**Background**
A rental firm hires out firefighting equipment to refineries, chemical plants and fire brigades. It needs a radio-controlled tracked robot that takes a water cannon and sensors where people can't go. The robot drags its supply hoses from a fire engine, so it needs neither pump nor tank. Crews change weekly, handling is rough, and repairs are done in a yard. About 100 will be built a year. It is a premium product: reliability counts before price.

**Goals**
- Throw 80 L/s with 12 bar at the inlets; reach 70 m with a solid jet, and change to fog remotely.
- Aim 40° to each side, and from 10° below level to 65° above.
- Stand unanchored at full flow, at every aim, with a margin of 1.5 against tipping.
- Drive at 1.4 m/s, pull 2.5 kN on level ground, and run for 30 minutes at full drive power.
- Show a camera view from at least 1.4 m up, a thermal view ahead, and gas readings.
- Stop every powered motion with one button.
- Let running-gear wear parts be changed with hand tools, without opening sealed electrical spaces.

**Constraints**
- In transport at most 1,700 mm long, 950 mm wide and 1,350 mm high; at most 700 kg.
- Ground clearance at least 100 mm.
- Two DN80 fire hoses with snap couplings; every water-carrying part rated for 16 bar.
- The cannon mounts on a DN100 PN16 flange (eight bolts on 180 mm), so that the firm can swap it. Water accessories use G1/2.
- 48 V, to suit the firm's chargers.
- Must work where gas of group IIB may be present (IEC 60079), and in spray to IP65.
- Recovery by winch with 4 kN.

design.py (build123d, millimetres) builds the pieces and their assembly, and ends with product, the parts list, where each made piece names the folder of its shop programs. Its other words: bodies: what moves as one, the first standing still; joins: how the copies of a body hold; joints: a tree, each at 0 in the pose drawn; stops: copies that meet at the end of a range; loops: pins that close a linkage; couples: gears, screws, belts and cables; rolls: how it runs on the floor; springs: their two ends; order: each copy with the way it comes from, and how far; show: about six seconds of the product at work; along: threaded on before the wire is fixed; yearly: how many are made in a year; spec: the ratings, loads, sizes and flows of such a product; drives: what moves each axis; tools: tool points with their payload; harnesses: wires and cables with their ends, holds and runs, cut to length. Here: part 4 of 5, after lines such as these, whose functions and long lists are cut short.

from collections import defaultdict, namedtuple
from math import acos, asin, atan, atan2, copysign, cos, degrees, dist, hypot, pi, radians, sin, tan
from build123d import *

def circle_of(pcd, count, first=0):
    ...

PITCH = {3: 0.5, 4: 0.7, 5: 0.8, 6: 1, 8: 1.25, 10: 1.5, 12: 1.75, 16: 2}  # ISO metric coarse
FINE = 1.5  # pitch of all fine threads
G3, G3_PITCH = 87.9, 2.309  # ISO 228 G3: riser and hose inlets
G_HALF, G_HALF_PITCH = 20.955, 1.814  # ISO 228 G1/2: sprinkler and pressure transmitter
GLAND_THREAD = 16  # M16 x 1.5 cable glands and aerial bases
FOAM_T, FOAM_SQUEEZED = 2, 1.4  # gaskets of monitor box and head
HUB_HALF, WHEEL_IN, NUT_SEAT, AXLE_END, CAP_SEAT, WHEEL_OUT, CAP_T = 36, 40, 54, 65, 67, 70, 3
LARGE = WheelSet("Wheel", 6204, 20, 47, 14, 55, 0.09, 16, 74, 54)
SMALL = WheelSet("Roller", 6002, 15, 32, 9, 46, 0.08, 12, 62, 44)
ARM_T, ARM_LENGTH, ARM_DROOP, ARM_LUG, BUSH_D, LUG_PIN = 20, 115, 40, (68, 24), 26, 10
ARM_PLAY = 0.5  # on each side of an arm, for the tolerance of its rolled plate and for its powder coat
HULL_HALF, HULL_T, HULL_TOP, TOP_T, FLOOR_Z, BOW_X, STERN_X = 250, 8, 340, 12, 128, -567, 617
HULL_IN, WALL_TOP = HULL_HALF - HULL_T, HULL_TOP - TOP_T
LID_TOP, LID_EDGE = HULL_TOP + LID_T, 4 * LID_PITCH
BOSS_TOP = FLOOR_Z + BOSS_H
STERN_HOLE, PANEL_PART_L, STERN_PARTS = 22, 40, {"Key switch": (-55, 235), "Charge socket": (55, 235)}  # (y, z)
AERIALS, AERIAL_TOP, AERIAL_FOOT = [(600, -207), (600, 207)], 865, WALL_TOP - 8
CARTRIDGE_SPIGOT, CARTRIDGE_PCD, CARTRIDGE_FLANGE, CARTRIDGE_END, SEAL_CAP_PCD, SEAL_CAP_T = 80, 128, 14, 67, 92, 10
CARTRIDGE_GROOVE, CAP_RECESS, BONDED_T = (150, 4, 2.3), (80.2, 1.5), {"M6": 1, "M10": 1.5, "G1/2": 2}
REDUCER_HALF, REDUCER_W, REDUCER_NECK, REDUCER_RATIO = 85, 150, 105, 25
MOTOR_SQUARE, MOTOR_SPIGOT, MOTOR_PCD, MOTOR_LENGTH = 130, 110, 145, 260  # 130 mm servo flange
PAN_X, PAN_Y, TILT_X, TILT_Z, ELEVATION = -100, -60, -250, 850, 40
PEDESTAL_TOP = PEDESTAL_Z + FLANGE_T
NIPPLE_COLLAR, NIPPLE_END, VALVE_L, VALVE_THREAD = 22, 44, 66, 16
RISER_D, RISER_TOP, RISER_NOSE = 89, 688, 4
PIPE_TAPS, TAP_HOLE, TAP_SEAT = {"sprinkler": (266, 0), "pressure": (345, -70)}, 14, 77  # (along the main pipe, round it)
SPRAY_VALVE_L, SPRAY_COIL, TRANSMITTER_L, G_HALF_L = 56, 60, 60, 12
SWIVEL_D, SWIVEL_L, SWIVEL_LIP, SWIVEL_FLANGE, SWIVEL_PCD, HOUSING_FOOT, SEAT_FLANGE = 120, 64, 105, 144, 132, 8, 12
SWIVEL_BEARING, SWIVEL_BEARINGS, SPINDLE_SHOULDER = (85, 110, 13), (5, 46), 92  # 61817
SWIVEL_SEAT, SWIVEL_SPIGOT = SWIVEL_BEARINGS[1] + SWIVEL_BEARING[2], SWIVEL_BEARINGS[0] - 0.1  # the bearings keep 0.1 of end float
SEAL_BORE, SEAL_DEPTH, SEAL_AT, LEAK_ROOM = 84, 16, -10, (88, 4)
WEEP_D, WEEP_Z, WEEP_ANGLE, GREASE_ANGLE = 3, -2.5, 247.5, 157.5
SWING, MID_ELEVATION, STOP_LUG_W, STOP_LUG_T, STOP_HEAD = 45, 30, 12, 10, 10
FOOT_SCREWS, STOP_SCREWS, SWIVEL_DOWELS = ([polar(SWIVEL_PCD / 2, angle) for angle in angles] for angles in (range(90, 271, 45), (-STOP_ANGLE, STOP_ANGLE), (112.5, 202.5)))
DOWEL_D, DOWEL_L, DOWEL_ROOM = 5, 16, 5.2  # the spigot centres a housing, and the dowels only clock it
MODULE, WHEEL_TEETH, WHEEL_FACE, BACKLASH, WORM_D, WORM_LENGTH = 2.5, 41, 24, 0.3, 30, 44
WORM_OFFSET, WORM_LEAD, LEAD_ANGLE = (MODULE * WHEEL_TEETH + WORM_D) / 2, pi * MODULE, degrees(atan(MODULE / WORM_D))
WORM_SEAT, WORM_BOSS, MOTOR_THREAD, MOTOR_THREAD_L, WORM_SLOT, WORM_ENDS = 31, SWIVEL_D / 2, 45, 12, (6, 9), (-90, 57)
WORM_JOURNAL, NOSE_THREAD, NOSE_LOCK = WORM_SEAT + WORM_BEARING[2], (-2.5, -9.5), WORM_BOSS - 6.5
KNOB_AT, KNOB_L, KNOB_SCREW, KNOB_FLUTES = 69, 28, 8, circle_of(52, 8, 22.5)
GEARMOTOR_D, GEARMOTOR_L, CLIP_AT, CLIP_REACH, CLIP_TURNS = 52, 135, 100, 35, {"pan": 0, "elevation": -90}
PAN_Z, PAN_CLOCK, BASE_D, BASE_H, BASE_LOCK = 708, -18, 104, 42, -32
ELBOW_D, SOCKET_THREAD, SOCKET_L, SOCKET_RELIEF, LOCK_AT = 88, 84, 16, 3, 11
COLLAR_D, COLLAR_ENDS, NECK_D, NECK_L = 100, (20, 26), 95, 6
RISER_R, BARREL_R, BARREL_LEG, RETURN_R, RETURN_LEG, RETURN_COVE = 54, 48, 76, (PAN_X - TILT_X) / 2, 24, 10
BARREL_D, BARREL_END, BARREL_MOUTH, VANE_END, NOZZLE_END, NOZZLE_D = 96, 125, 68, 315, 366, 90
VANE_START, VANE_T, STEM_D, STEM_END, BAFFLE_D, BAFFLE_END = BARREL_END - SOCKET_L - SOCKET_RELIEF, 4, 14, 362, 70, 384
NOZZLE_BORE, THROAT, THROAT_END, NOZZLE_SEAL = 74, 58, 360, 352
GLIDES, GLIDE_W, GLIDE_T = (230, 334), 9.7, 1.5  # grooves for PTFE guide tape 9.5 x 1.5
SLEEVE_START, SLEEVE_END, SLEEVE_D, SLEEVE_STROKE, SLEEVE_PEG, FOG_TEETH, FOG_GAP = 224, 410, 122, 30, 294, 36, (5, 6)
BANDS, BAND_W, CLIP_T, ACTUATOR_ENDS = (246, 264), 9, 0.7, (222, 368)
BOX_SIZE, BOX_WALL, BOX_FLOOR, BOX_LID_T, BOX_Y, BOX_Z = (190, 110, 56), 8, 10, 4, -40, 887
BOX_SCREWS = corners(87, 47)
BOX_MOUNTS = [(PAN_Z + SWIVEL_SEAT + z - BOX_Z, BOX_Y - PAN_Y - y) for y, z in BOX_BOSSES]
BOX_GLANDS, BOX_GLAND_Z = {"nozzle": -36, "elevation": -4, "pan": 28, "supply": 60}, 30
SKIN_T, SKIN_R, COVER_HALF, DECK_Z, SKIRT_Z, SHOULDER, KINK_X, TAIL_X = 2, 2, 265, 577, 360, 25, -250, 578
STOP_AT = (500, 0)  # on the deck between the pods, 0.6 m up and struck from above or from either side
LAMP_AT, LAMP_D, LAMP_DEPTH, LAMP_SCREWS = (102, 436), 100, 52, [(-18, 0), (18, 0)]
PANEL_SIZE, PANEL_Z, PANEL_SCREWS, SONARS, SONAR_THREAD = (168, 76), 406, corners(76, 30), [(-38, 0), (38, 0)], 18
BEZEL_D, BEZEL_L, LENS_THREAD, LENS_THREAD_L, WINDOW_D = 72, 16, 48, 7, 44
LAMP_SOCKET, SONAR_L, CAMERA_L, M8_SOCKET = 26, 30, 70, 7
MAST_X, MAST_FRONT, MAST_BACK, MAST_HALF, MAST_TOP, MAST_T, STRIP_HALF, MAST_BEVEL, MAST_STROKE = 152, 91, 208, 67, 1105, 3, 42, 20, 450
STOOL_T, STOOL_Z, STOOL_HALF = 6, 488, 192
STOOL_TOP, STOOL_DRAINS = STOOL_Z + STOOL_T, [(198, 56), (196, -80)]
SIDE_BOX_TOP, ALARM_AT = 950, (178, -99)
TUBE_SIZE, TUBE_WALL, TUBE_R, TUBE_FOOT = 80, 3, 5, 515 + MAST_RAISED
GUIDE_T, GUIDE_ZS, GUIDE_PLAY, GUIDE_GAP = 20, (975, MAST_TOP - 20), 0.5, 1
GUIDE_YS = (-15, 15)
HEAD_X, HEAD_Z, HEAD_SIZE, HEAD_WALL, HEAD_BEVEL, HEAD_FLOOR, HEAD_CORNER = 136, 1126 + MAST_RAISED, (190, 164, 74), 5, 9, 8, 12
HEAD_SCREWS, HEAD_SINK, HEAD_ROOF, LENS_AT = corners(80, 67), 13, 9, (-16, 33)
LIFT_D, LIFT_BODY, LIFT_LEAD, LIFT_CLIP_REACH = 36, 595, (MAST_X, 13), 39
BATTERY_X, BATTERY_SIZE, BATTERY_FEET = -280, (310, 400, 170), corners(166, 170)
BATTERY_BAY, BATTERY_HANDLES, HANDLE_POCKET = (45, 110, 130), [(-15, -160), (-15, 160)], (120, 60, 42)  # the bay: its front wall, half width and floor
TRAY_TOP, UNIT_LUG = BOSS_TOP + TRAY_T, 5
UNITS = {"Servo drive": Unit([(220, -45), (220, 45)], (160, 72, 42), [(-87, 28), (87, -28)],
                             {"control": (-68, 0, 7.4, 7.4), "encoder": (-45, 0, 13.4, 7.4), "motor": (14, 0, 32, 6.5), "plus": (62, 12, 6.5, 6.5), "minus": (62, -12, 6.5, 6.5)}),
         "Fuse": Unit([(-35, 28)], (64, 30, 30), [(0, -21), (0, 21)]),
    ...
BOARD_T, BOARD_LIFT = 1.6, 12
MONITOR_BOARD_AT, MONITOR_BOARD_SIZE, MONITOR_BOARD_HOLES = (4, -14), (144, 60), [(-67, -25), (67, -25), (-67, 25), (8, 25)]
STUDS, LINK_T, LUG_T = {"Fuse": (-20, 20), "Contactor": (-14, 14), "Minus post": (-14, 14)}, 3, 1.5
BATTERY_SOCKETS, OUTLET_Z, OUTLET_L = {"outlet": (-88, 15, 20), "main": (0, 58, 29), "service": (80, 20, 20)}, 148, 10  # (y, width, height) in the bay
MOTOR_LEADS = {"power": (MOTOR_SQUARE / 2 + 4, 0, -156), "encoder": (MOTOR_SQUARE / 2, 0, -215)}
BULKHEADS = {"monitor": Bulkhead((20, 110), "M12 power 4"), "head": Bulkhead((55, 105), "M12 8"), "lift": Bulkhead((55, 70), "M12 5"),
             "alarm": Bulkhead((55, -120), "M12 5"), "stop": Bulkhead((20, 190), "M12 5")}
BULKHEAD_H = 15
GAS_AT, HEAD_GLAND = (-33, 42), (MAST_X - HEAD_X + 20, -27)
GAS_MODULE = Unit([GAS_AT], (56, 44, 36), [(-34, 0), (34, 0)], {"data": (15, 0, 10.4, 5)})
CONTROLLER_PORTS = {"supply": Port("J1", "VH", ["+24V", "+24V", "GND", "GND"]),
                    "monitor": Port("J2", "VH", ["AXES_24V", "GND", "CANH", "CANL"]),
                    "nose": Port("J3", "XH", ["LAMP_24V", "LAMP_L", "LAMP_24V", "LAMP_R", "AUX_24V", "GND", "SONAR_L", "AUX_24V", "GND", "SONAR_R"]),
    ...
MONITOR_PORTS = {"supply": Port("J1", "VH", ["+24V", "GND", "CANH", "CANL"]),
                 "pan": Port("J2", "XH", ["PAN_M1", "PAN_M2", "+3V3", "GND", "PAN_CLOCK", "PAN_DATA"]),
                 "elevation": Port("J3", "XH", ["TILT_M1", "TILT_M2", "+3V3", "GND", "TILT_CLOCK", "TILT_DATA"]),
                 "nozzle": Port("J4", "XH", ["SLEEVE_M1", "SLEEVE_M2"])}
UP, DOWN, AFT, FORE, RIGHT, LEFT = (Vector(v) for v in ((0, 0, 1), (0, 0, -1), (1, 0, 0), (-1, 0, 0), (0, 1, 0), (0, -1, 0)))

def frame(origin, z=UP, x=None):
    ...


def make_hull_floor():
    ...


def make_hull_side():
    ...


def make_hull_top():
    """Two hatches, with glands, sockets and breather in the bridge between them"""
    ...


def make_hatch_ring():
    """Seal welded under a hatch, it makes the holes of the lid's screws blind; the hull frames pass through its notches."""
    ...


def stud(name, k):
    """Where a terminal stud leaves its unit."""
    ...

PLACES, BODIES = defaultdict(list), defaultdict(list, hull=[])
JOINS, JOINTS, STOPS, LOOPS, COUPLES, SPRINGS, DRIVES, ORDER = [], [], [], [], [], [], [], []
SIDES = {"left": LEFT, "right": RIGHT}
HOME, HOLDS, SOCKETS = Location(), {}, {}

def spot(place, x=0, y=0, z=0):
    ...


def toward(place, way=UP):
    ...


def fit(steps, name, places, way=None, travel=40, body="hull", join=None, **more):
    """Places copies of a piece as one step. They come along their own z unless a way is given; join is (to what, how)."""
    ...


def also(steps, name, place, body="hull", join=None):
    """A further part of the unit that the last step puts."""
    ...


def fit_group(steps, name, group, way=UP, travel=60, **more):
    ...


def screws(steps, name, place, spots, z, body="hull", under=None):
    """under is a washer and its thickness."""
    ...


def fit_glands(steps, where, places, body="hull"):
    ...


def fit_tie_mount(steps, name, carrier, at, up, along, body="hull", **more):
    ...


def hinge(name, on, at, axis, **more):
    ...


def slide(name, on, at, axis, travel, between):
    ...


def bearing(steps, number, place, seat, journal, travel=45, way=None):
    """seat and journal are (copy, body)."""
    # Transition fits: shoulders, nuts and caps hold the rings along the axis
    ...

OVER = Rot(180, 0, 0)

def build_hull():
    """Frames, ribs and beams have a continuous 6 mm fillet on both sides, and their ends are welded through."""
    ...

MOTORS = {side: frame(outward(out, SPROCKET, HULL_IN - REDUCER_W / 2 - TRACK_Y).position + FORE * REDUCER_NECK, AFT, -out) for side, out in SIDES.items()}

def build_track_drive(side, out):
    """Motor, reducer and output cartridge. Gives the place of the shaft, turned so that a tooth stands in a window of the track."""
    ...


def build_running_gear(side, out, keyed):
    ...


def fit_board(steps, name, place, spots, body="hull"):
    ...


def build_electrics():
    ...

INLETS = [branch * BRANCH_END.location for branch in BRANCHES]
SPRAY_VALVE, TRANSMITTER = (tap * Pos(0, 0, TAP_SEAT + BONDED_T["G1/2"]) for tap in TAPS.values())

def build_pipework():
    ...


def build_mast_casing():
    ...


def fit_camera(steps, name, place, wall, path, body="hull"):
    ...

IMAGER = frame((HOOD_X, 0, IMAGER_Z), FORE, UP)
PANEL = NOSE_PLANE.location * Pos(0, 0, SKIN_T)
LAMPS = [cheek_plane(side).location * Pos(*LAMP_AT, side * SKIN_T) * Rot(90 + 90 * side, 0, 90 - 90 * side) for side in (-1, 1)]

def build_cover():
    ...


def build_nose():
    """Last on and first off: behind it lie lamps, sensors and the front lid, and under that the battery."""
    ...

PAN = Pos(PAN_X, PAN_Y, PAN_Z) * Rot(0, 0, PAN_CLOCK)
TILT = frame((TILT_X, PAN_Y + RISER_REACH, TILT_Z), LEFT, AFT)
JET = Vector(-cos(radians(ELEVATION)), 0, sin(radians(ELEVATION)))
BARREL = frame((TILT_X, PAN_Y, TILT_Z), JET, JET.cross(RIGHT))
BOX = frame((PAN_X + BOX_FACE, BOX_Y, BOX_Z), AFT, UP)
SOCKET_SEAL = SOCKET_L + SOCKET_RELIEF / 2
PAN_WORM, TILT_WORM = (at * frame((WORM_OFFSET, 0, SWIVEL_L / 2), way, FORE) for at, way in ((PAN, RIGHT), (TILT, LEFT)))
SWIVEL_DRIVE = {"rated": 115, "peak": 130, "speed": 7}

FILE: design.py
def build_swivel(steps, name, on, seat, at, worm_at, axis, drawn=0):
    """seat is the copy that carries the housing; drawn is how far the joint stands from the middle of its swing. Gives the place of its stop lug."""
    unit, core, cap, spinning, sense = [], [], [], f"{name} worm", round(axis.dot(toward(at)))
    housing = fit(unit, "Swivel housing", at, body=on)
    fit(unit, "Swivel seal", at * Pos(0, 0, SWIVEL_SEAT), body=on, join=(housing, "press"))
    spindle = fit(core, "Spindle", at, body=name)
    for z, way in zip(SWIVEL_BEARINGS, (-toward(at), toward(at))):
        bearing(core, 61817, at * Pos(0, 0, z), (housing, on), (spindle, name), way=way)
    fit_group(unit, f"{name} spindle", core, -toward(at), 80)
    fit(unit, "Grease nipple", at * Rot(0, 0, GREASE_ANGLE) * frame((SWIVEL_D / 2, 0, SWIVEL_L / 2), AFT), travel=10, body=on)
    worm = fit(unit, "Worm", worm_at, body=spinning, lead=WORM_LEAD, at=worm_at.position, path=[toward(worm_at) * 155])
    for flip in (HOME, OVER):
        bearing(unit, 32004, worm_at * flip * Pos(0, 0, WORM_SEAT), (housing, on), (worm, spinning), 65)
    plug = fit(cap, "Worm plug", worm_at * OVER * Pos(0, 0, WORM_BOSS), body=on)
    fit(cap, "Worm seal", worm_at * OVER * Pos(0, 0, WORM_JOURNAL + 2), toward(worm_at), body=on, join=(plug, "press"))
    fit_group(unit, f"{name} plug", cap, -toward(worm_at), 50)
    fit(unit, "Knob", worm_at * OVER * Pos(0, 0, KNOB_AT), body=spinning)
    fit(unit, "Set screw M6x8", worm_at * frame((5 + 8, 0, -KNOB_AT - KNOB_SCREW), AFT), travel=10, body=spinning)
    motor = fit(unit, "Swivel gearmotor", worm_at * Pos(0, 0, WORM_BOSS), body=on)
    shaft = also(unit, "Swivel gearmotor shaft", worm_at * Pos(0, 0, WORM_BOSS), spinning)
    fit(unit, "Set screw M6x8", [worm_at * frame((-MOTOR_THREAD / 2 - 8, 0, z), FORE) for z in (-NOSE_LOCK, NOSE_LOCK)], travel=12, body=on)
    clip_at = worm_at * Pos(0, 0, CLIP_AT) * Rot(0, 0, CLIP_TURNS[name])
    clip = fit(unit, "Motor clip", clip_at, travel=GEARMOTOR_L, body=on, join=(motor, "clamp"))
    HOLDS[f"{name} clip"] = {"by": clip, "at": spot(clip_at, -CLIP_REACH), "along": toward(worm_at)}
    fit(steps, "Spindle O-ring", at * Pos(0, 0, SEAL_AT), travel=20, body=on)
    fit(steps, "Dowel", [at * Pos(x, y, -DOWEL_L / 2) for x, y in SWIVEL_DOWELS], travel=15, body=on, join=(seat, "press"))
    fit_group(steps, f"{name} swivel", unit, toward(at), 30)
    screws(steps, "Screw M6x20", at, FOOT_SCREWS, HOUSING_FOOT, on)
    heads = screws(steps, "Screw M6x75", at, STOP_SCREWS, SWIVEL_L, on)
    ends, lug_name = [-SWING - drawn, SWING - drawn], f"Stop lug-{len(PLACES['Stop lug']) + 1}"
    hinge(name, on, spot(at, z=SWIVEL_L / 2), axis, range=ends)
    STOPS.extend({"joint": name, "at": end, "between": [lug_name, head]} for end, head in zip(ends, heads[::sense]))
    hinge(spinning, on, worm_at.position, toward(at, RIGHT))
    COUPLES.append({"follows": spinning, "drive": name, "ratio": -sense * WHEEL_TEETH, "between": [worm, spindle]})
    # The worm's lead of 4.8 degrees locks it; shaken, the barrel's weight passes 0.15 Nm to the gearmotor, less than its drag
    DRIVES.append({"joint": name, "by": [motor, shaft], **SWIVEL_DRIVE, "brake": True})
    return at * Pos(0, 0, SWIVEL_SEAT + NECK_L) * Rot(0, 0, sense * drawn)


def build_monitor():
    base = []
    seat = fit(base, "Swivel base", PAN)
    fit(base, "Riser O-ring", Pos(PAN_X, PAN_Y, RISER_TOP - RISER_NOSE / 2), DOWN)
    fit_group(ORDER, "swivel base", base)
    fit(ORDER, "Set screw M6x8", PAN * frame((-G3 / 2 - 8, 0, BASE_LOCK), FORE), travel=10)
    lug_at = build_swivel(ORDER, "pan", "hull", seat, PAN, PAN_WORM, UP)
    turret, foot = [], Pos(spot(PAN, z=SWIVEL_SEAT))
    elbow = fit(turret, "Riser elbow", foot, body="pan")
    seat = fit(turret, "Return bend", TILT, RIGHT, body="pan", join=(elbow, "weld"))  # TIG welded in a jig, and pressure tested
    fit(turret, "Stop lug", lug_at, toward(lug_at, AFT), body="pan", join=(elbow, "weld"))
    fit(turret, "Elbow O-ring", foot * Pos(0, 0, SOCKET_SEAL), DOWN, body="pan")
    lug_at = build_swivel(turret, "elevation", "pan", seat, TILT, TILT_WORM, RIGHT, ELEVATION - MID_ELEVATION)
    knee = frame(spot(TILT, z=SWIVEL_SEAT), LEFT, JET.cross(LEFT))
    bend = []
    elbow = fit(bend, "Barrel elbow", knee, body="elevation")
    fit(bend, "Stop lug", lug_at, toward(lug_at, AFT), body="elevation", join=(elbow, "weld"))
    fit(bend, "Elbow O-ring", knee * Pos(0, 0, SOCKET_SEAL), RIGHT, body="elevation")
    fit_group(turret, "barrel elbow", bend, LEFT, 30)
    fit(turret, "Set screw M6x8", knee * frame((0, -SOCKET_THREAD / 2 - 8, LOCK_AT), LEFT), travel=10, body="elevation")
    fit(turret, "Monitor box", BOX, body="pan")
    screws(turret, "Screw M6x20", BOX, BOX_MOUNTS, BOX_FLOOR, "pan", ("Bonded seal M6", BONDED_T["M6"]))
    fit_board(turret, "Monitor board", BOX * Pos(*MONITOR_BOARD_AT, BOX_FLOOR + BOARD_LIFT), MONITOR_BOARD_HOLES, "pan")
    fit_glands(turret, "box", {cable: BOX * frame((x, BOX_SIZE[1] / 2, BOX_GLAND_Z), RIGHT) for cable, x in BOX_GLANDS.items()}, "pan")
    fit_tie_mount(turret, "box front", "Monitor box-1", spot(BOX, -15, 32), FORE, (0, 1, 1), "pan")
    fit_group(ORDER, "turret", turret, UP, 500)  # it is held still while the worm screws the spindle into it
    fit(ORDER, "Set screw M6x8", foot * frame((-SOCKET_THREAD / 2 - 8, 0, LOCK_AT), FORE), travel=10, body="pan")
    fit(ORDER, "Elbow O-ring", BARREL * Pos(0, 0, BARREL_LEG - SOCKET_SEAL), body="elevation")
    fit(ORDER, "Barrel", BARREL, body="elevation")
    fit(ORDER, "Elbow O-ring", BARREL * Pos(0, 0, BARREL_END - SOCKET_SEAL), body="elevation")
    nozzle, spider = [], []
    fit(nozzle, "Nozzle body", BARREL, body="elevation")
    stem = fit(spider, "Stem", BARREL, body="elevation")
    for turn in (0, 120, 240):
        at = BARREL * Rot(0, 0, turn) * frame((0, VANE_T / 2, 0), LEFT, AFT)
        fit(spider, "Vane", at, toward(at, AFT), body="elevation", join=(stem, "weld"))
    fit_group(nozzle, "vanes", spider, -JET, 280)
    fit(nozzle, "Baffle", BARREL, body="elevation")
    screws(nozzle, "Screw M8x35", BARREL, [(0, 0)], BAFFLE_END, "elevation")
    fit(nozzle, "Nozzle O-ring", BARREL * Pos(0, 0, NOZZLE_SEAL), travel=55, body="elevation")
    fit(nozzle, "Guide band", [BARREL * Pos(0, 0, z + 0.1) for z in GLIDES], body="elevation", in_place="wound")
    sleeve = fit(nozzle, "Sleeve", BARREL, travel=175, body="sleeve")
    case = fit(nozzle, "Nozzle actuator", BARREL, toward(BARREL, AFT), body="sleeve")
    peg = also(nozzle, "Actuator slider", BARREL, "elevation")
    for clamp in fit(nozzle, "Band clamp", [BARREL * Pos(0, 0, z) for z in BANDS], body="sleeve", join=(case, "clamp"), in_place="opened"):
        JOINS.append([clamp, sleeve, "clamp"])
    fit_group(ORDER, "nozzle", nozzle, JET, 40)
    fit(ORDER, "Box gasket", BOX * Pos(0, 0, BOX_SIZE[2] + (FOAM_SQUEEZED - FOAM_T) / 2), body="pan")
    fit(ORDER, "Box lid", BOX * Pos(0, 0, BOX_SIZE[2] + FOAM_SQUEEZED), body="pan")
    screws(ORDER, "Screw M4x12", BOX, BOX_SCREWS, BOX_SIZE[2] + FOAM_SQUEEZED + BOX_LID_T, "pan")
    slide("sleeve", "elevation", spot(BARREL, z=SLEEVE_PEG), JET, [-SLEEVE_STROKE, 0], [peg, case])
    DRIVES.append({"joint": "sleeve", "by": [case, peg], "rated": 500, "peak": 750, "speed": 5, "brake": True})  # its screw locks itself


HEAD = Pos(HEAD_X, 0, HEAD_Z)
HEAD_RIM = HEAD * Pos(0, 0, FOAM_SQUEEZED)
CAMERA = HEAD_RIM * frame((HEAD_WALL - HEAD_SIZE[0] / 2, *LENS_AT), FORE, UP)


def build_mast_guides():
    for z in GUIDE_ZS:
        fit(ORDER, "Mast guide", Pos(0, 0, z), travel=170)
        fit(ORDER, "Button screw M5x16", [frame((MAST_FRONT - MAST_T, y, z + GUIDE_T / 2), FORE) for y in GUIDE_YS], travel=18)


def build_head():
    column, hood = [], []
    floor = fit(column, "Head floor", HEAD * Pos(0, 0, -HEAD_FLOOR), body="mast")
    fit(column, "Mast tube", Pos(MAST_X, 0, TUBE_FOOT), DOWN, body="mast", join=(floor, "weld"))
    fit_glands(column, "floor", {"head": HEAD * Pos(*HEAD_GLAND)}, "mast")
    fit_group(ORDER, "mast tube", column, UP, 620)
    screws(ORDER, "Screw M10x20", HOME, [(MAST_X, 0)], HEAD_Z, "mast")
    fit(ORDER, "Gas module", HEAD * Pos(*GAS_AT), body="mast")
    screws(ORDER, "Screw M4x10", HEAD * Pos(*GAS_AT), GAS_MODULE.feet, UNIT_LUG, "mast")
    fit(ORDER, "Head gasket", HEAD * Pos(0, 0, (FOAM_SQUEEZED - FOAM_T) / 2), body="mast")
    fit(hood, "Head", HEAD_RIM, body="mast")
    fit_camera(hood, "Camera", CAMERA, HEAD_WALL, [AFT * 20, DOWN * 80], "mast")
    fit_group(ORDER, "head", hood, UP, 80)
    screws(ORDER, "Screw M6x70", HEAD_RIM, HEAD_SCREWS, HEAD_SIZE[2] - HEAD_SINK, "mast")


def build_fittings():
    fit(ORDER, "Alarm", Pos(*ALARM_AT, SIDE_BOX_TOP + STOOL_T), path=[UP * 16, LEFT * 60])
    for inlet in INLETS:
        fit(ORDER, "Inlet gasket", inlet * Pos(0, 0, NIPPLE_END - 0.25))
        fit(ORDER, "Inlet valve", inlet * Pos(0, 0, NIPPLE_COLLAR))
        fit(ORDER, "Inlet gasket", inlet * Pos(0, 0, NIPPLE_COLLAR + VALVE_L + VALVE_THREAD - 0.25))
        fit(ORDER, "Hose coupling", inlet * Pos(0, 0, NIPPLE_COLLAR + VALVE_L))


build_hull()
for side_name, side_way in SIDES.items():
    build_running_gear(side_name, side_way, build_track_drive(side_name, side_way))
build_electrics()
build_pipework()
build_mast_casing()
build_cover()
build_mast_guides()
build_monitor()
build_head()
build_fittings()
build_nose()


# ======== Wiring
# 48 V, 140 A: battery (its relay is closed by the key switch) > 160 A fuse > contactor > two servo drives > track motors, 70 A each.
#   Each drive also reads its motor's encoder and thermistor, and feeds its brake.
# 48 V, 7 A: the battery's fused outlet > converter. 24 V, 12 A: converter > controller board, which fuses four branches:
#   STOP_24V, 3 A: stop button > RUN, which feeds the contactor's coil, both brakes and the axes' relay. So the button cuts all six
#     drives without a processor's help: the tracks' brakes fall in, and worms and screws hold the rest.
#   AXES_24V, 10 A, through that relay: the bridge of the mast's lift (1.3 A, with potentiometer), and the monitor board with
#     those of pan and elevation (2.5 A each, with absolute encoders) and sleeve (0.8 A).
#   LAMP_24V, 3 A: two lamps.
#   AUX_24V, 2 A: radio and through it the imager, camera, gas module, obstacle sensors, alarm, spray valve, pressure transmitter.
#   Each board makes its own 3.3 V; the controller board carries the tilt sensor.

HARNESSES = []
COLOURS = ["brown", "blue", "white", "green", "yellow", "grey", "pink", "red", "black", "violet"]
TRAY_WIRED, HULL_WIRED = "Controller board-1", "Aerial-2"
# Contacts of the bought units' M8 and M12 sockets (IEC 60947-5-2, IEC 61076-2), in the order: plus, minus, signals.
PINS = {"lamp": (1, 3), "sensor": (1, 3, 4), "camera": (1, 3, 2, 4), "spray": (4, 3), "pressure": (1, 3)}
IN_TURN = range(1, len(COLOURS) + 1)


def end(on, by, at, out, **more):
    return {"on": on, "by": by, "at": at, "out": out, **more}


def socket(name, k, port, by, **more):
    unit = UNITS[name]
    return end(f"{name}-{k}", by, Vector(*unit.at[k - 1], TRAY_TOP + unit.size[2]) + Vector(unit.sockets[port][:2]), UP, row=AFT, **more)


def lug(name, k, out, layer=0):
    return end(f"{name}-1", "ring M8", stud(name, k) + UP * LUG_T * layer, out, row=UP)


def on_battery(port, by):
    return end("Battery-1", by, (BATTERY_X + BATTERY_BAY[0] + OUTLET_L, BATTERY_SOCKETS[port][0], BOSS_TOP + OUTLET_Z), AFT, row=LEFT, after="Battery-1")


def bulkhead(name, **more):
    return end(SOCKETS[name], BULKHEADS[name].plug, (*BULKHEADS[name].at, HULL_TOP + BULKHEAD_H), UP, keyed="by a coloured ring", fitted_in_place=True, **more)


def on_stern(name):
    return end(f"{name}-1", "screw", (STERN_X + HULL_T - PANEL_PART_L, *STERN_PARTS[name]), FORE, row=RIGHT, pitch=7)


def controller(port, **more):
    return {"board": "Controller board-1", "ref": CONTROLLER_PORTS[port].ref, **more}


def monitor_board(port):
    return {"board": "Monitor board-1", "ref": MONITOR_PORTS[port].ref, "fitted_in_place": True, "keyed": "by the lead's length", "after": "@nozzle"}


def held(*names):
    return {name: HOLDS[name] for name in names}


def cable(kind, d, nets, amps, start="a", finish="b", pins=IN_TURN):
    """pins are those at its finish; the first two cores carry the load."""
    return {"kind": kind, "d": d, "from": start, "to": finish, "cores": [[net, str(k), str(pin), COLOURS[k - 1], amps if k < 3 else 0.1] for k, (net, pin) in enumerate(zip(nets, pins), 1)]}


def wires(nets, size, amps, start="a", finish="b", skip=0, pins=IN_TURN):
    return [[net, f"{start}.{k + skip}", f"{finish}.{pin}", f"{size} {COLOURS[k + skip - 1]}", amps if k < 3 else 0.1] for k, (net, pin) in enumerate(zip(nets, pins), 1) if net]


def harness(name, ends, runs, holds=None, after=HULL_WIRED, **conductors):
    HARNESSES.append({"name": name, "after": after, "ends": ends, "holds": holds or {}, "runs": runs, **conductors})


def lead(name, a, b, way, cover=None, **more):
    """A harness without branches."""
    harness(name, {"a": a, "b": b}, [{"via": ["a", *way, "b"], **({"cover": cover} if cover else {})}], **more)


def wire_power():
    harness("Battery", {"plug": on_battery("main", "SB175"), "plus": lug("Fuse", 0, FORE), "minus": lug("Minus post", 0, FORE)},
            [["plug", 185, (-112, 20, 272), (-105, 28, 212), "plus"], ["plug", 255, (-90, -22, 277), (-30, -32, 207), "minus"]], after=TRAY_WIRED,
            wires=[["B+", "plug.1", "plus.1", "35 mm2 silicone red", 140], ["B-", "plug.2", "minus.1", "35 mm2 silicone black", 140]])
    for k, (side, out) in enumerate(SIDES.items(), 1):
        for pole, post, net in (("plus", "Contactor", "DRIVE+"), ("minus", "Minus post", "B-")):
            a, b = lug(post, 1, AFT + out * 0.5, k - 1), socket("Servo drive", k, pole, "screw")
            lead(f"{side} drive {pole}", a, b, [290, (135, a["at"].Y + out.Y * 14, 227 + 20 * (pole == "plus")), (235, 0.7 * b["at"].Y, 284)], after=TRAY_WIRED,
                 wires=[[net, "a.1", "b.1", f"16 mm2 silicone {'black' if net == 'B-' else 'red'}", 70]])
        phases, encoder = (end(f"Track motor-{k}", "lead", spot(MOTORS[side], *at), -out, row=AFT) for at in MOTOR_LEADS.values())
        for phase, x in zip("UVW", (-12, 0, 12)):
            a, b = ({**at, "at": at["at"] + AFT * x} for at in (phases, socket("Servo drive", k, "motor", "screw")))
            lead(f"{side} motor {phase}", a, b, [72], wires=[[f"{phase}{k}", "a.1", "b.1", "16 mm2 silicone orange", 70]])
        harness(f"{side} encoder", {"a": encoder, "b": socket("Servo drive", k, "encoder", "Micro-Fit 2x4")},
                [{"via": ["a", 79, *[encoder["at"] - out * y + UP * z for y, z in ((14, 3), (29, 6), (49, -3))], "b"], "dressed": True}],
                cables=[cable("8x0.14 screened twisted pair cable", 5, [f"{net}{k}" for net in ("BRAKE_P", "BRAKE_N", "ENC_5V", "ENC_0V", "DATA_P", "DATA_N", "PTC_A", "PTC_B")], 0.7)])
        lead(f"{side} drive control", controller(f"{side} drive", keyed="by the lead's length"), socket("Servo drive", k, "control", "Micro-Fit 2x2"),
             [240, (120, 20, 265)] if out is LEFT else [140, (122, 75, 244)], "twisted", after=TRAY_WIRED, wires=wires(CONTROLLER_PORTS[f"{side} drive"].nets, "AWG22", 0.7))
    lead("Converter feed", on_battery("outlet", "Deutsch 2"), socket("Converter", 1, "in", "pluggable 5.08 2"), [225, (-90, -88, 295)], after=TRAY_WIRED,
         wires=wires(["AUX_48V", "B-"], "1.5 mm2", 7))
    lead("Controller supply", controller("supply"), socket("Converter", 1, "out", "pluggable 5.08 4"), [260, (0, 0, 267)], "twisted", after=TRAY_WIRED,
         wires=[[net, f"a.{k}", f"b.{k}", f"AWG16 {'blue' if net == 'GND' else 'brown'}", 6] for k, net in enumerate(CONTROLLER_PORTS["supply"].nets, 1)])
    lead("Contactor coil", controller("contactor"), end("Contactor-1", "lead", (40, 50, TRAY_TOP + 18), RIGHT, row=AFT), [80, (40, 70, 212)], after=TRAY_WIRED,
         wires=wires(CONTROLLER_PORTS["contactor"].nets, "AWG22", 0.2))

def wire_hull():
    harness("Stern", {"battery": on_battery("service", "Deutsch 4"), "key": on_stern("Key switch"), "charge": on_stern("Charge socket")},
            [{"via": ["battery", 298, (-40, 75, 258), "right bridge", 372, (290, 85, 312), "right reducer"], "cover": "braid"}, ["right reducer", 230, "key"], ["right reducer", 165, "charge"]],
            held("right bridge", "right reducer"),
            wires=[*wires(["CHARGE_P", "CHARGE_N"], "1.5 mm2", 10, "battery", "charge"), *wires(["KEY_A", "KEY_B"], "0.5 mm2", 0.1, "battery", "key", 2)])
    for name, kind, d, amps, way in (("monitor", "4x1.0 twisted pair", 7, 6, [143]), ("head", "8x0.14 twisted pair", 5, 0.2, [158]), ("lift", "5x0.34", 5, 1.3, [163]),
                                     ("alarm", "2x0.34", 5, 0.2, [280, (35, -10, 265)]), ("stop", "2x0.5", 5, 1.6, [192])):
        lead(f"{name.title()} socket", controller(name, fitted_in_place=True, keyed="by a label"), end(SOCKETS[name], "lead", (*BULKHEADS[name].at, WALL_TOP), DOWN), way,
             cables=[cable(f"{kind} cable", d, filter(None, CONTROLLER_PORTS[name].nets), amps)])
    ends = {f"{side} socket": socket("Radio", 1, f"{side} aerial", "SMA", keyed="by a coloured sleeve") for side in SIDES}
    ends |= {side: end(f"Aerial-{k}", "lead", (*at, AERIAL_FOOT), DOWN) for k, (side, at) in enumerate(zip(SIDES, AERIALS), 1)}
    harness("Aerials", ends, [["left socket", 145, "left bridge"], ["right socket", 128, "left bridge"], ["left bridge", 372, (290, -85, 312), "left reducer"],
                              ["left reducer", 295, (570, -75, 290), (600, -130, 290), "left"], ["left reducer", 410, (560, -30, 295), (600, 100, 290), "right"]],
            held("left bridge", "left reducer"), cables=[{"kind": "coax RG316", "d": 2.5, "from": f"{side} socket", "to": side} for side in SIDES])
    lead("Radio", controller("radio"), socket("Radio", 1, "data", "Micro-Fit 2x3"), [335, (-10, -30, 275)], "twisted", after=TRAY_WIRED,
         wires=wires(CONTROLLER_PORTS["radio"].nets, "AWG22", 0.8))


def wire_cover():
    nets = CONTROLLER_PORTS["nose"].nets
    ends = {"a": controller("nose", fitted_in_place=True), "b": {"by": "strip", "at": (-420, 85, LID_TOP + 12), "along": FORE}}
    ends |= {f"lamp {k}": end(f"Lamp-{k}", "M8 3", spot(at, 0, LAMP_SOCKET, -LAMP_DEPTH - M8_SOCKET), -toward(at)) for k, at in enumerate(LAMPS, 1)}
    ends |= {f"sensor {k}": end(f"Obstacle sensor-{k}", "M8 4", spot(PANEL, *at, SKIN_T - SONAR_L - M8_SOCKET), AFT, keyed="by a label") for k, at in enumerate(SONARS, 1)}
    harness("Nose", ends, [["a", 171, "nose hull", 185, (-15, 150, 398), "nose lid 1", 275, "nose lid 2", 41, "b"],
                           *[{"via": ["b", length, name], "cover": "sleeve"} for name, length in (("lamp 1", 360), ("lamp 2", 190), ("sensor 1", 230), ("sensor 2", 270))]],
            held("nose hull", "nose lid 1", "nose lid 2"), cables=[cable("10x0.25 cable", 7, nets, 0.5)],
            wires=[wire for name, first, last in (("lamp 1", 0, 2), ("lamp 2", 2, 4), ("sensor 2", 4, 7), ("sensor 1", 7, 10))
                   for wire in wires(nets[first:last], "0.25 mm2", 0.5, "b", name, first, PINS[name.split()[0]])])
    lead("Imager", socket("Radio", 1, "imager", "Micro-Fit 2x2", fitted_in_place=True), end("Thermal imager-1", "M8 4", spot(IMAGER, z=-CAMERA_L - M8_SOCKET), AFT, keyed="by a label"),
         [147, "imager hull", 195, (-18, -150, 400), "imager lid 1", 275, "imager lid 2", 330, (-450, -70, 400), (-460, -15, 490)], holds=held("imager hull", "imager lid 1", "imager lid 2"),
         cables=[cable("4x0.25 screened twisted pair cable", 5, ["IMAGER_24V", "GND", "THERMAL_P", "THERMAL_N"], 0.2, pins=PINS["camera"])])
    lead("Stop", bulkhead("stop", after="@cover"), end("Stop button-1", "lead", (STOP_AT[0] - 9.5, STOP_AT[1], DECK_Z - 30), FORE),
         [230, (40, 185, 520), "stop deck 1", 315, "stop deck 2", 145], holds=held("stop deck 1", "stop deck 2"), after="Button nut-1",
         cables=[cable("2x0.5 cable", 5, CONTROLLER_PORTS["stop"].nets[:2], 1.6)])


def wire_water():
    units = {"spray": end("Spray valve-1", "M12 4", spot(SPRAY_VALVE, 0, SPRAY_COIL, SPRAY_VALVE_L / 2), toward(SPRAY_VALVE, RIGHT), keyed="by a label", after="@pipework"),
             "pressure": end("Pressure transmitter-1", "M12 4", spot(TRANSMITTER, z=TRANSMITTER_L), toward(TRANSMITTER), keyed="by a label", after="@pipework", exit=FORE)}
    harness("Water", {**units, **{f"{name} port": controller(name, fitted_in_place=True, keyed="by a label") for name in units}},
            [["spray port", 173, "spray hull", 190, (92, 145, 398), "water lid"], ["pressure port", 173, "pressure hull", 190, (92, 170, 398), "water lid"],
             ["water lid", 245, (262, 150, 420), (258, 135, 500), "spray"], ["water lid", 180, (262, 160, 430), "pressure"]], held("spray hull", "pressure hull", "water lid"),
            cables=[cable("2x0.34 cable", 5, CONTROLLER_PORTS[name].nets, 0.2, f"{name} port", name, PINS[name]) for name in units])


def wire_mast():
    lead("Lift", bulkhead("lift"), end("Lift body-1", "lead", (*LIFT_LEAD, STOOL_TOP), DOWN), [175, (85, 58, 440), (135, 25, 455)], after="@mast casing",
         cables=[cable("5x0.34 cable", 5, CONTROLLER_PORTS["lift"].nets, 1.3)])
    lead("Alarm", bulkhead("alarm"), end("Alarm-1", "lead", (*ALARM_AT, SIDE_BOX_TOP - 6), DOWN), [170, "alarm stool", 495], holds=held("alarm stool"), after="@mast casing",
         cables=[cable("2x0.34 cable", 5, CONTROLLER_PORTS["alarm"].nets, 0.2)])
    nets, in_tube = CONTROLLER_PORTS["head"].nets, lambda x, y, z: (MAST_X + x, y, z)
    # The cable climbs the lift, and from the loop clip it hangs in a U that rolls up as the head rises.
    harness("Head", {"a": bulkhead("head"), "b": {"by": "strip", "at": spot(HEAD, *HEAD_GLAND, 34), "along": UP, "body": "mast"},
                     "camera": end("Camera-1", "M8 4", spot(CAMERA, z=-CAMERA_L - M8_SOCKET), AFT),
                     "gas": end("Gas module-1", "JST PH 4", spot(HEAD * Pos(*GAS_AT), *GAS_MODULE.sockets["data"][:2], GAS_MODULE.size[2]), UP, row=AFT)},
            [["a", 180, (80, 85, 440), (118, 42, 460), "head stool", 268.2, "low clip", 275, "high clip", 105, in_tube(0, 29, 1094), "loop clip",
              680, in_tube(26, 26, 820), in_tube(27, 0, 782), in_tube(22, -26, 820), "head floor", 22, "b"],
             ["b", 135, spot(HEAD, 65, -15, 55), spot(HEAD, 65, 0, 33), "camera"], ["b", 115, "gas"]],
            held("head stool", "low clip", "high clip", "loop clip", "head floor"), "@mast casing", cables=[cable("8x0.08 twisted pair robot cable", 4, nets, 0.2)],
            wires=[*wires(nets[:4], "0.08 mm2", 0.2, "b", "camera", pins=PINS["camera"]), *wires(nets[4:], "0.08 mm2", 0.1, "b", "gas", 4)])


def wire_monitor():
    nets = {name: port.nets for name, port in MONITOR_PORTS.items()}
    tails = {name: at * Pos(0, 0, WORM_BOSS + GEARMOTOR_L) * Rot(0, 0, CLIP_TURNS[name]) for name, at in (("pan", PAN_WORM), ("elevation", TILT_WORM))}
    pan, tilt = (end(f"Swivel gearmotor-{k}", "lead", at.position, toward(at)) for k, at in enumerate(tails.values(), 1))
    curl = lambda name: [spot(tails[name], x, 0, z) for x, z in ((-44, 0), (-38, 26), (-10, 28))]
    harness("Monitor", {"a": monitor_board("pan"), "b": pan, "c": bulkhead("monitor"), "d": monitor_board("supply")},
            [["c", 255, "monitor plinth", 180, "pan clip"], ["pan clip", 190, *curl("pan"), "b"],
             ["pan clip", 415, (0, -150, 775), (0, -192, 850), (-4, -170, 925), "supply box", 47, "d"],
             ["pan clip", 360, (-4, -140, 782), (-4, -178, 840), (-4, -162, 895), "pan box", 50, "a"]],
            held("monitor plinth", "supply box", "pan box", "pan clip"), "@nozzle",
            cables=[cable("6x0.34 robot cable", 5.6, nets["pan"], 2.5), cable("4x1.0 twisted pair robot cable", 7, ["AXES_24V>+24V", *nets["supply"][1:]], 6, "c", "d")])
    harness("Turret", {"a": monitor_board("elevation"), "b": tilt, "c": monitor_board("nozzle"), "d": end("Nozzle actuator-1", "lead", spot(BARREL, 96, 0, ACTUATOR_ENDS[0]), -JET)},
            [["a", 50, "elevation box", 225, (-6, -150, 872), (-18, -166, 838), (-36, -135, 818), "box front"],
             ["c", 51, "nozzle box", 165, (-12, -148, 838), (-36, -125, 828), "box front"],
             {"via": ["box front", 400, (-60, -25, 912), (-110, 70, 915), (-165, 104, 880), (-178, 95, 800), "elevation clip"], "cover": "ties"},
             ["elevation clip", 190, *curl("elevation"), "b"], ["elevation clip", 495, (-225, 65, 690), (-330, -10, 720), (-405, -55, 840), "d"]],
            held("elevation box", "nozzle box", "box front", "elevation clip"), "@nozzle",
            cables=[cable("6x0.34 robot cable", 5.6, nets["elevation"], 2.5), cable("2x0.34 robot cable", 5, nets["nozzle"], 0.8, "c", "d")])


wire_power()
wire_hull()
wire_cover()
wire_water()
wire_mast()
wire_monitor()


# ======== List of pieces

S235, S355, DC01, C45, STAINLESS = "mild steel S235", "structural steel S355", "steel DC01", "steel C45", "stainless steel 304"
ALUMINIUM, BRONZE, ACETAL = "aluminium 6061-T6", "phosphor bronze", "acetal (POM)"
RED, BLACK, ANODISED, BLACK_ZINC, BRIGHT, RUBBER = "#c8141e paint", "#1c1c1f paint", "black anodised", "blackened steel", "stainless steel", "black rubber"  # black passivated zinc
DAMPER = "coil-over spring damper, 162 between eyes, 36 stroke, spring 48 N/mm and 120 free"
REDUCER = "bevel-helical reducer 25:1, hollow shaft 40, 600 Nm"
SERVO = "servo motor 48 V 3 kW 3000 rpm, 130 flange, with encoder, thermistor and 16 Nm brake"
GEARMOTOR = "DC gear motor 24 V 60 W, 50 rpm, 6.5 Nm, with absolute multi-turn encoder, IP67"
ACTUATOR = "nozzle screw actuator 24 V 20 W, 500 N, 30 stroke, with end switches, IP65"
LIFT = "self-locking linear actuator 24 V 30 W, 500 N, 450 stroke, with end switches and 10-turn potentiometer, IP65"


def male(d, z0, z1, pitch=FINE, spots=((0, 0),), at=HOME):
    return [{"male": True, "d": d, "pitch": pitch, "from": spot(at, x, y, z0), "to": spot(at, x, y, z1)} for x, y in spots]


def female(*sizes, **more):
    return [{**thread, "male": False} for thread in male(*sizes, **more)]


def stud_threads(name):
    high = UNITS[name].size[2]
    return male(8, high, high + 16, PITCH[8], [(x, 0) for x in STUDS[name]])


def made(folder, material, finish, threads=()):
    return {"folder": folder, "material": material, "finish": finish, **({"threads": threads} if threads else {})}


def bought(name, material, grams, finish, threads=()):
    return {"bought": name, "material": material, "grams": grams, "finish": finish, **({"threads": threads} if threads else {})}


def stainless(name):
    return {"bought": name, "material": STAINLESS, "finish": BRIGHT}


def high_tensile(name):
    """The lids' screws, tightened to 45 Nm."""
    return {"bought": f"{name} 12.9", "material": "steel", "finish": "zinc flake steel"}


def copies(name, piece):
    return [place * piece for place in PLACES[name]]


STERN_THREAD = male(STERN_HOLE, 0, -HULL_T - 2)
BULKHEAD_THREAD = male(GLAND_THREAD, 0, -TOP_T)
HALF_INCH_STUD = male(G_HALF, 0, -G_HALF_L, G_HALF_PITCH)
PIECES = {
    "Hull floor": made("hull_floor", S355, BLACK),
    "Hull side": made("hull_side", S355, BLACK),
    "Hull top": made("hull_top", S355, BLACK),
    "Hatch ring": made("hatch_ring", S355, BLACK),
    "Blind disc": made("blind_disc", S235, BLACK),
    "Floor boss": made("floor_boss", S235, BLACK),
    "Floor rib": made("floor_rib", S355, BLACK),
    "Hull frame": made("hull_frame", S355, BLACK),
    "Wall rib": made("wall_rib", S355, BLACK),
    "Bridge beam": made("bridge_beam", S355, BLACK),
    "Frame boss": made("frame_boss", S235, BLACK),
    "Lid": made("lid", S355, BLACK),
    "Inner plate": made("inner_plate", S235, BLACK),
    "Outer plate": made("outer_plate", S235, BLACK),
    "Pedestal leg": made("pedestal_leg", S235, BLACK),
    "Mast strip": made("mast_strip", S235, BLACK),
    "Swing arm": made("swing_arm", S355, BLACK),
    "Rocker": made("rocker", S355, BLACK),
    "Tow eye": made("tow_eye", S235, RED),
    "Nose foot": made("nose_foot", S235, RED),
    "Mast stool": made("mast_stool", S235, RED),
    "Mast casing": made("mast_casing", S235, RED),
    "Side box top": made("side_box_top", S235, RED),
    "Spacer": made("spacer", C45, BLACK_ZINC),
    "Tail spacer": made("tail_spacer", C45, BLACK_ZINC),
    "Wheel hub": made("wheel_hub", C45, BLACK_ZINC),
    "Roller hub": made("roller_hub", C45, BLACK_ZINC),
    "Tension block": made("tension_block", C45, BLACK_ZINC),
    "Cartridge": made("cartridge", C45, BLACK_ZINC),
    "Seal cap": made("seal_cap", C45, BLACK_ZINC),
    "Sprocket hub": made("sprocket_hub", C45, BLACK_ZINC),
    "End plate": made("end_plate", C45, BLACK_ZINC),
    "Wheel axle": made("wheel_axle", C45, BLACK_ZINC, male(LARGE.thread, NUT_SEAT, AXLE_END) + male(LARGE.thread, -NUT_SEAT, -AXLE_END)),
    "Roller axle": made("roller_axle", C45, BLACK_ZINC, male(SMALL.thread, NUT_SEAT, AXLE_END) + male(SMALL.thread, -NUT_SEAT, -AXLE_END)),
    "Inlet nipple": made("inlet_nipple", STAINLESS, RED, male(G3, NIPPLE_COLLAR + 4, NIPPLE_END, G3_PITCH)),
    "Bezel": made("bezel", STAINLESS, BRIGHT, female(LENS_THREAD, 0, LENS_THREAD_L)),
    "Sprocket": made("sprocket", C45, BLACK),
    "Drive shaft": made("drive_shaft", "alloy steel 42CrMo4", BLACK_ZINC),
    "Arm bush": made("arm_bush", BRONZE, "bronze"),
    "Flame bush": made("flame_bush", BRONZE, "bronze"),
    "Road wheel": made("road_wheel", ALUMINIUM, ANODISED),
    "Idler wheel": made("idler_wheel", ALUMINIUM, ANODISED),
    "Wheel cap": made("wheel_cap", ALUMINIUM, ANODISED),
    "Roller cap": made("roller_cap", ALUMINIUM, ANODISED),
    "Knob": made("knob", ALUMINIUM, ANODISED),
    "Baffle": made("baffle", ALUMINIUM, ANODISED),
    "Sleeve": made("sleeve", ALUMINIUM, ANODISED),
    "Monitor box": made("monitor_box", ALUMINIUM, ANODISED),
    "Box lid": made("box_lid", ALUMINIUM, ANODISED),
    "Roller": made("roller", ALUMINIUM, ANODISED),
    "Idler slide": made("idler_slide", S235, BLACK_ZINC),
    "Mast guide": made("mast_guide", ACETAL, "black plastic"),
    "Road tyre": made("road_tyre", "rubber NR", RUBBER),
    "Idler tyre": made("idler_tyre", "rubber NR", RUBBER),
    "Flange gasket": made("flange_gasket", "rubber EPDM", RUBBER),
    "Box gasket": made("box_gasket", "foam", RUBBER),  # closed-cell EPDM
    "Head gasket": made("head_gasket", "foam", RUBBER),  # closed-cell EPDM
    "Deck": made("deck", DC01, RED),
    "Fore deck": made("fore_deck", DC01, RED),
    "Side wall": made("side_wall", DC01, RED),
    "Fore wall": made("fore_wall", DC01, RED),
    "Nose strap": made("nose_strap", DC01, RED),
    "Seam strap": made("seam_strap", DC01, RED),
    "Left flank": made("left_flank", DC01, RED),
    "Right flank": made("right_flank", DC01, RED),
    "Bonnet": made("bonnet", DC01, RED),
    "Pod": made("pod", DC01, RED),
    "Side box": made("side_box", DC01, RED),
    "Hood": made("hood", DC01, BLACK),
    "Plinth": made("plinth", DC01, BLACK),
    "Lamp panel": made("lamp_panel", DC01, BLACK),
    "Lamp bracket": made("lamp_bracket", DC01, BLACK),
    "Front panel": made("front_panel", DC01, BLACK),
    "Pedestal plate": made("pedestal_plate", STAINLESS, BRIGHT),
    "Main pipe": made("main_pipe", STAINLESS, BRIGHT),
    "Pipe saddle": made("pipe_saddle", STAINLESS, BRIGHT),
    "Monitor flange": made("monitor_flange", STAINLESS, BRIGHT),
    "Vane": made("vane", STAINLESS, BRIGHT),
    "Stem": made("stem", STAINLESS, BRIGHT),
    "Wye": made("wye", STAINLESS, RED),
    "Branch pipe": made("branch_pipe", STAINLESS, RED),
    "Riser": made("riser", STAINLESS, RED, male(G3, RISER_TOP - 24, RISER_TOP - RISER_NOSE, G3_PITCH)),
    "Swivel base": made("swivel_base", ALUMINIUM, RED, female(G3, -BASE_H, RISER_TOP - PAN_Z - RISER_NOSE, G3_PITCH)),
    "Swivel housing": made("swivel_housing", ALUMINIUM, RED, [thread for way in (LEFT, RIGHT) for thread in female(
        MOTOR_THREAD, WORM_BOSS, WORM_BOSS - MOTOR_THREAD_L, at=frame((WORM_OFFSET, 0, SWIVEL_L / 2), way))]),
    "Spindle": made("spindle", "stainless steel 420", BRIGHT, male(SOCKET_THREAD, SWIVEL_SEAT + 2.5, SWIVEL_SEAT + SOCKET_L)),
    "Worm": made("worm", "alloy steel 42CrMo4", "steel"),
    "Worm plug": made("worm_plug", ALUMINIUM, ANODISED, male(MOTOR_THREAD, *NOSE_THREAD)),
    "Riser elbow": made("riser_elbow", "aluminium A356", RED, female(SOCKET_THREAD, 0, SOCKET_L)),
    "Return bend": made("return_bend", "aluminium A356", RED),
    "Barrel elbow": made("barrel_elbow", "aluminium A356", RED, female(SOCKET_THREAD, 0, SOCKET_L)
                         + female(SOCKET_THREAD, 0, SOCKET_L, at=frame((0, BARREL_LEG, BARREL_LEG), LEFT))),
    "Stop lug": made("stop_lug", ALUMINIUM, RED),
    "Barrel": made("barrel", ALUMINIUM, RED, male(SOCKET_THREAD, BARREL_LEG - 3, BARREL_LEG - SOCKET_L) + female(SOCKET_THREAD, BARREL_END, BARREL_END - SOCKET_L)),
    "Nozzle body": made("nozzle_body", ALUMINIUM, ANODISED, male(SOCKET_THREAD, BARREL_END - 3, BARREL_END - SOCKET_L)),
    "Mast tube": made("mast_tube", "aluminium 6063-T6", ANODISED),
    "Head floor": made("head_floor", ALUMINIUM, RED),
    "Head": made("head", ALUMINIUM, RED),
    "Tray": made("tray", "aluminium 5052-H32", "aluminium"),
    "Controller board": made("controller_board", "FR4", "green plastic"),
    "Monitor board": made("monitor_board", "FR4", "green plastic"),
    "Track": bought("rubber track 150 x 60 x 48 with steel cords and cross bars", "rubber", 22000, RUBBER),
    "Damper body": bought(DAMPER, "steel", 330, BLACK),
    "Damper rod": bought(DAMPER, "steel", 190, BLACK_ZINC, female(LUG_PIN, 18, ARM_T / 2 + ARM_PLAY, at=Plane.XZ.location)),
    "Damper spring": bought(DAMPER, "spring steel", 215, BLACK),
    "Damper pin": bought("fitted screw M10 x 36, plain for 28", "steel", 32, BRIGHT, male(LUG_PIN, -28, -36)),
    "Reducer case": bought(REDUCER, "cast iron", 15500, "grey paint",
                           female(10, REDUCER_W / 2, REDUCER_W / 2 - 22, spots=circle_of(CARTRIDGE_PCD, 6))
                           + female(8, -REDUCER_NECK, 18 - REDUCER_NECK, PITCH[8], circle_of(MOTOR_PCD, 4, 45), Plane.YZ.location)),
    "Reducer output": bought(REDUCER, "steel", 2100, "steel"),
    "Reducer input": bought(REDUCER, "steel", 340, "steel"),
    "Track motor": bought(SERVO, "steel", 11000, BLACK),
    "Track motor rotor": bought(SERVO, "steel", 3500, "steel"),
    "Bearing 6204 outer": {"bought": "BEARING 6204-2RS"},
    "Bearing 6204 inner": {"bought": "BEARING 6204-2RS"},
    "Bearing 6002 outer": {"bought": "BEARING 6002-2RS"},
    "Bearing 6002 inner": {"bought": "BEARING 6002-2RS"},
    "Bearing 32009 outer": bought("tapered roller bearing 32009, 45 x 75 x 20", "steel", 130, "steel"),
    "Bearing 32009 inner": bought("tapered roller bearing 32009, 45 x 75 x 20", "steel", 210, "steel"),
    "Shaft seal": bought("double lip shaft seal 45 x 62 x 8", "rubber NBR", 22, RUBBER),
    "Drive key": bought("parallel key DIN 6885 A 12 x 8 x 45", "steel", 32, "steel"),
    "Lid seal": bought("O-ring 520 x 4 NBR", "rubber NBR", 27, RUBBER),
    "Spindle O-ring": {"bought": "ORING 83x3"},
    "Nozzle O-ring": {"bought": "ORING 85x3"},
    "Guide band": {**bought("PTFE guide tape 9.5 x 1.5, scarf cut, for a bore of 90", "PTFE", 8.5, "grey plastic"), "flexible": True},
    "Pipe elbow": bought("butt-weld elbow DN100 short radius, 114.3 x 3", STAINLESS, 1330, BRIGHT),
    "Inlet valve": bought("non-return inlet G3 PN16 with drain cock", ALUMINIUM, 900, ANODISED, female(G3, 0, 24, G3_PITCH) + male(G3, VALVE_L, VALVE_L + VALVE_THREAD, G3_PITCH)),
    "Hose coupling": bought("fire hose snap coupling DN80, 1.6 MPa, G3", ALUMINIUM, 500, "aluminium", female(G3, 0, 18, G3_PITCH)),
    "Sprinkler": bought("spiral spray nozzle G1/2, hollow cone of 170 degrees", STAINLESS, 95, BLACK_ZINC, HALF_INCH_STUD),
    "Pipe outlet": bought("weld-on outlet G1/2 for DN100 pipe", STAINLESS, 85, BRIGHT, female(G_HALF, TAP_SEAT, TAP_SEAT - 15, G_HALF_PITCH)),
    "Spray valve": bought("encapsulated (Ex m) solenoid valve G1/2 PN16, normally closed, 24 V 5 W, IP67", "brass", 420, "brass",
                          HALF_INCH_STUD + female(G_HALF, SPRAY_VALVE_L, SPRAY_VALVE_L - 14, G_HALF_PITCH)),
    "Pressure transmitter": bought("flameproof pressure transmitter G1/2, 0 to 25 bar, 4 to 20 mA, 24 V, IP67", STAINLESS, 150, BRIGHT, HALF_INCH_STUD),
    "Nozzle actuator": bought(ACTUATOR, ALUMINIUM, 1100, BLACK),
    "Actuator slider": bought(ACTUATOR, STAINLESS, 50, BRIGHT),
    "Band clamp": {**bought("worm drive hose clip DIN 3017, 100 to 120 x 9", STAINLESS, 35, BRIGHT), "flexible": True},
    "Lift body": bought(LIFT, ALUMINIUM, 1500, "aluminium", female(10, 0, 18)),
    "Lift rod": bought(LIFT, STAINLESS, 500, BRIGHT, female(10, 0, -18, at=Pos(0, 0, HEAD_Z - HEAD_FLOOR - STOOL_TOP))),
    "Battery": bought("flameproof lithium battery 48 V 100 Ah with BMS protection, thermistors, main relay, and 15 A fuses in its outlet and charge port", "steel", 45000, "#24476e paint"),
    "Servo drive": bought("servo drive 48 V 75 A, 180 A peak, CANopen, with brake output and precharge", ALUMINIUM, 1100, ANODISED),
    "Fuse": bought("fuse 160 A 80 V in holder", "PBT-GF30", 130, "black plastic", stud_threads("Fuse")),
    "Contactor": bought("sealed DC contactor 200 A, coil 24 V", "PBT-GF30", 190, "grey plastic", stud_threads("Contactor")),
    "Minus post": bought("busbar 250 A with two M8 studs", "PBT-GF30", 110, "black plastic", stud_threads("Minus post")),
    "Converter": bought("DC converter 48 V to 24 V 20 A, current limited", ALUMINIUM, 420, "aluminium"),
    "Radio": bought("data and video radio with encoder, 24 V 15 W", ALUMINIUM, 450, "grey paint"),
    "Gas module": bought("six-gas detector module 24 V 2 W, RS-485, with sealing face, IP65", "ABS", 160, "yellow plastic"),
    "Camera": bought("HD camera 24 V 4 W, IP67, M48 nose with face seal", ALUMINIUM, 260, ANODISED, male(LENS_THREAD, 0, HEAD_WALL + 7)),
    "Thermal imager": bought("thermal imager 24 V 3 W, IP67, M48 nose with face seal", ALUMINIUM, 280, ANODISED, male(LENS_THREAD, 0, SKIN_T + 7)),
    "Camera window": bought("toughened glass 44 x 3", "glass", 11, "clear"),
    "Thermal imager window": bought("germanium window 44 x 3", "glass", 24, "#4a1c1c plastic"),
    "Lamp": bought("LED spot lamp 24 V 10 W IP67", ALUMINIUM, 420, ANODISED, female(5, -LAMP_DEPTH, 11 - LAMP_DEPTH, PITCH[5], LAMP_SCREWS)),
    "Obstacle sensor": bought("ultrasonic sensor M18 x 1, 24 V, IP65", "PBT-GF30", 25, "black plastic", male(SONAR_THREAD, 0, -SONAR_L, 1)),
    "Sensor nut": bought("lock nut M18 x 1", "brass", 8, BRIGHT, female(SONAR_THREAD, 0, 4, 1)),
    "Alarm": bought("sound and light alarm 24 V 5 W, IP65", ALUMINIUM, 280, "black plastic", male(GLAND_THREAD, 0, -12)),
    "Aerial": bought("glass-fibre aerial with sealed M16 bulkhead base", "PA6-GF30", 260, "black plastic", male(GLAND_THREAD, 0, AERIAL_FOOT - HULL_TOP)),
    "Stop button": bought("flameproof (Ex d) emergency stop button M22 with potted lead, normally closed, 24 V 3 A, IP67", ALUMINIUM, 70, RED, STERN_THREAD),
    "Button nut": bought("lock nut M22 x 1.5", "brass", 8, BRIGHT, female(STERN_HOLE, 0, 4)),
    "Key switch": bought("flameproof (Ex d) key switch M22, 60 V 1 A, IP67", "brass", 80, BRIGHT, STERN_THREAD),
    "Charge socket": bought("flameproof (Ex d) charge socket M22 with screw cap, 60 V 20 A, IP67", "brass", 90, BLACK, STERN_THREAD),
    "Gland 7": bought("flameproof cable gland M16 x 1.5, IP68, for cable 6 to 9", "brass", 35, BLACK, male(GLAND_THREAD, 0, -8)),
    "Gland 5": bought("flameproof cable gland M16 x 1.5, IP68, for cable 4 to 6", "brass", 35, BLACK, male(GLAND_THREAD, 0, -8)),
    "Gland nut": bought("gland lock nut M16 x 1.5", "brass", 4, BRIGHT, female(GLAND_THREAD, 0, 4)),
    "Socket M12 power 4": bought("flameproof bulkhead socket M12 power, 4 pins, with potted lead, IP67", "brass", 30, BRIGHT, BULKHEAD_THREAD),
    "Socket M12 8": bought("flameproof bulkhead socket M12, 8 pins, with potted lead, IP67", "brass", 30, BRIGHT, BULKHEAD_THREAD),
    "Socket M12 5": bought("flameproof bulkhead socket M12, 5 pins, with potted lead, IP67", "brass", 30, BRIGHT, BULKHEAD_THREAD),
    "Breather": bought("flameproof (Ex d) sintered breather M16 x 1.5, IP67", STAINLESS, 40, BRIGHT, BULKHEAD_THREAD),
    "Cover post": bought("hexagon standoff M6 x 35, male and female", STAINLESS, 40, BRIGHT,
                         male(6, 0, -10, PITCH[6]) + female(6, 0, -14, PITCH[6], at=Pos(0, 0, DECK_Z - PEDESTAL_TOP))),
    "Board spacer": bought("spacer 3.2 x 6 x 12", "brass", 2, "brass"),
    "Clinch nut": {"bought": "CLINCH M5"},
    "Nut M16x1.5": bought("all-metal self-locking thin nut M16 x 1.5", "steel", 18, "zinc steel", female(16, 0, 8)),
    "Nut M12x1.5": bought("all-metal self-locking thin nut M12 x 1.5", "steel", 8, "zinc steel", female(12, 0, 6)),
    "Lock nut M16": {"bought": "ISO4035 M16"},
    "Fuse link": made("fuse_link", "copper", "tin"),
    "Tie mount": bought("adhesive cable tie mount 20 x 20", "PA6", 1, "black plastic"),
    "Nut M8": stainless("ISO4032 M8"),
    "Motor clip": bought("dual clamp cable clip, 52 and 12", "PA6", 4, "black plastic"),
    "Lift clip": bought("dual clamp cable clip, 36 and 5", "PA6", 3, "black plastic"),
    "Gland 4": bought("flameproof cable gland M16 x 1.5, for cable 3 to 5", "brass", 35, BLACK, male(GLAND_THREAD, 0, -8)),
    "Swivel gearmotor": bought(GEARMOTOR, "steel", 1050, BLACK, male(MOTOR_THREAD, *NOSE_THREAD)),
    "Swivel gearmotor shaft": bought(GEARMOTOR, "steel", 100, "steel"),
    "Bearing 61817 outer": bought("sealed stainless ball bearing 61817-2RS, 85 x 110 x 13", "stainless steel 440C", 150, "steel"),
    "Bearing 61817 inner": bought("sealed stainless ball bearing 61817-2RS, 85 x 110 x 13", "stainless steel 440C", 120, "steel"),
    "Bearing 32004 outer": bought("tapered roller bearing 32004, 20 x 42 x 15", "steel", 42, "steel"),
    "Bearing 32004 inner": bought("tapered roller bearing 32004, 20 x 42 x 15", "steel", 56, "steel"),
    "Swivel seal": bought("shaft seal 95 x 105 x 5", "rubber NBR", 14, RUBBER),
    "Worm seal": bought("shaft seal 12 x 22 x 5", "rubber NBR", 3, RUBBER),
    "Grease nipple": bought("grease nipple DIN 71412 A M6", STAINLESS, 3, BRIGHT, male(6, 0, -5, PITCH[6])),
    "Riser O-ring": {"bought": "ORING 83x3"},
    "Elbow O-ring": {"bought": "ORING 77x4"},
    "Cartridge O-ring": {"bought": "ORING 146x3"},
    "Cap O-ring": {"bought": "ORING 75x2"},
    "Inlet gasket": bought("flat gasket for G3, 76 x 87 x 2.5, EPDM", "rubber EPDM", 4, RUBBER),
    "Bonded seal M6": bought("bonded seal washer M6", STAINLESS, 0.3, BRIGHT),
    "Bonded seal M10": bought("bonded seal washer M10", STAINLESS, 1, BRIGHT),
    "Sprinkler seal": bought("bonded seal washer G1/2", STAINLESS, 3, BRIGHT),
    "Dowel": stainless("ISO2338 5x16"),
    "Washer M10": stainless("ISO7089 M10"),
    "Thick washer M10": bought("washer DIN 7349 10.5 x 25 x 4", STAINLESS, 13, BRIGHT),
    "Bolt M16x40": stainless("ISO4017 M16x40"),
    "Bolt M16x70": stainless("ISO4017 M16x70"),
    "Button screw M4x10": stainless("ISO7380 M4x10"),
    "Button screw M5x8": stainless("ISO7380 M5x8"),
    "Button screw M5x10": stainless("ISO7380 M5x10"),
    "Button screw M5x16": stainless("ISO7380 M5x16"),
    "Button screw M6x12": stainless("ISO7380 M6x12"),
    "Screw M3x18": stainless("ISO4762 M3x18"),
    "Screw M4x10": stainless("ISO4762 M4x10"),
    "Screw M4x12": stainless("ISO4762 M4x12"),
    "Screw M6x20": stainless("ISO4762 M6x20"),
    "Screw M6x70": stainless("ISO4762 M6x70"),
    "Screw M6x75": stainless("ISO4762 M6x75"),
    "Screw M8x16": stainless("ISO4762 M8x16"),
    "Screw M8x25": stainless("ISO4762 M8x25"),
    "Screw M8x35": stainless("ISO4762 M8x35"),
    "Screw M10x20": stainless("ISO4762 M10x20"),
    "Screw M10x25": high_tensile("ISO4762 M10x25"),
    "Lid screw M10x30": high_tensile("ISO4762 M10x30"),
    "Screw M10x30": stainless("ISO4762 M10x30"),
    "Screw M10x40": stainless("ISO4762 M10x40"),
    "Screw M10x60": stainless("ISO4762 M10x60"),
    "Screw M10x80": stainless("ISO4762 M10x80"),
    "Screw M12x30": stainless("ISO4762 M12x30"),
    "Set screw M6x8": stainless("ISO4026 M6x8"),
}

if __name__ == "__main__":
    assembly = Compound(children=[
        *copies("Hull floor", make_hull_floor()),  # Hull floor
        *copies("Hull side", make_hull_side()),  # Hull side
        *copies("Hull top", make_hull_top()),  # Hull top
        *copies("Hatch ring", make_hatch_ring()),  # Hatch ring
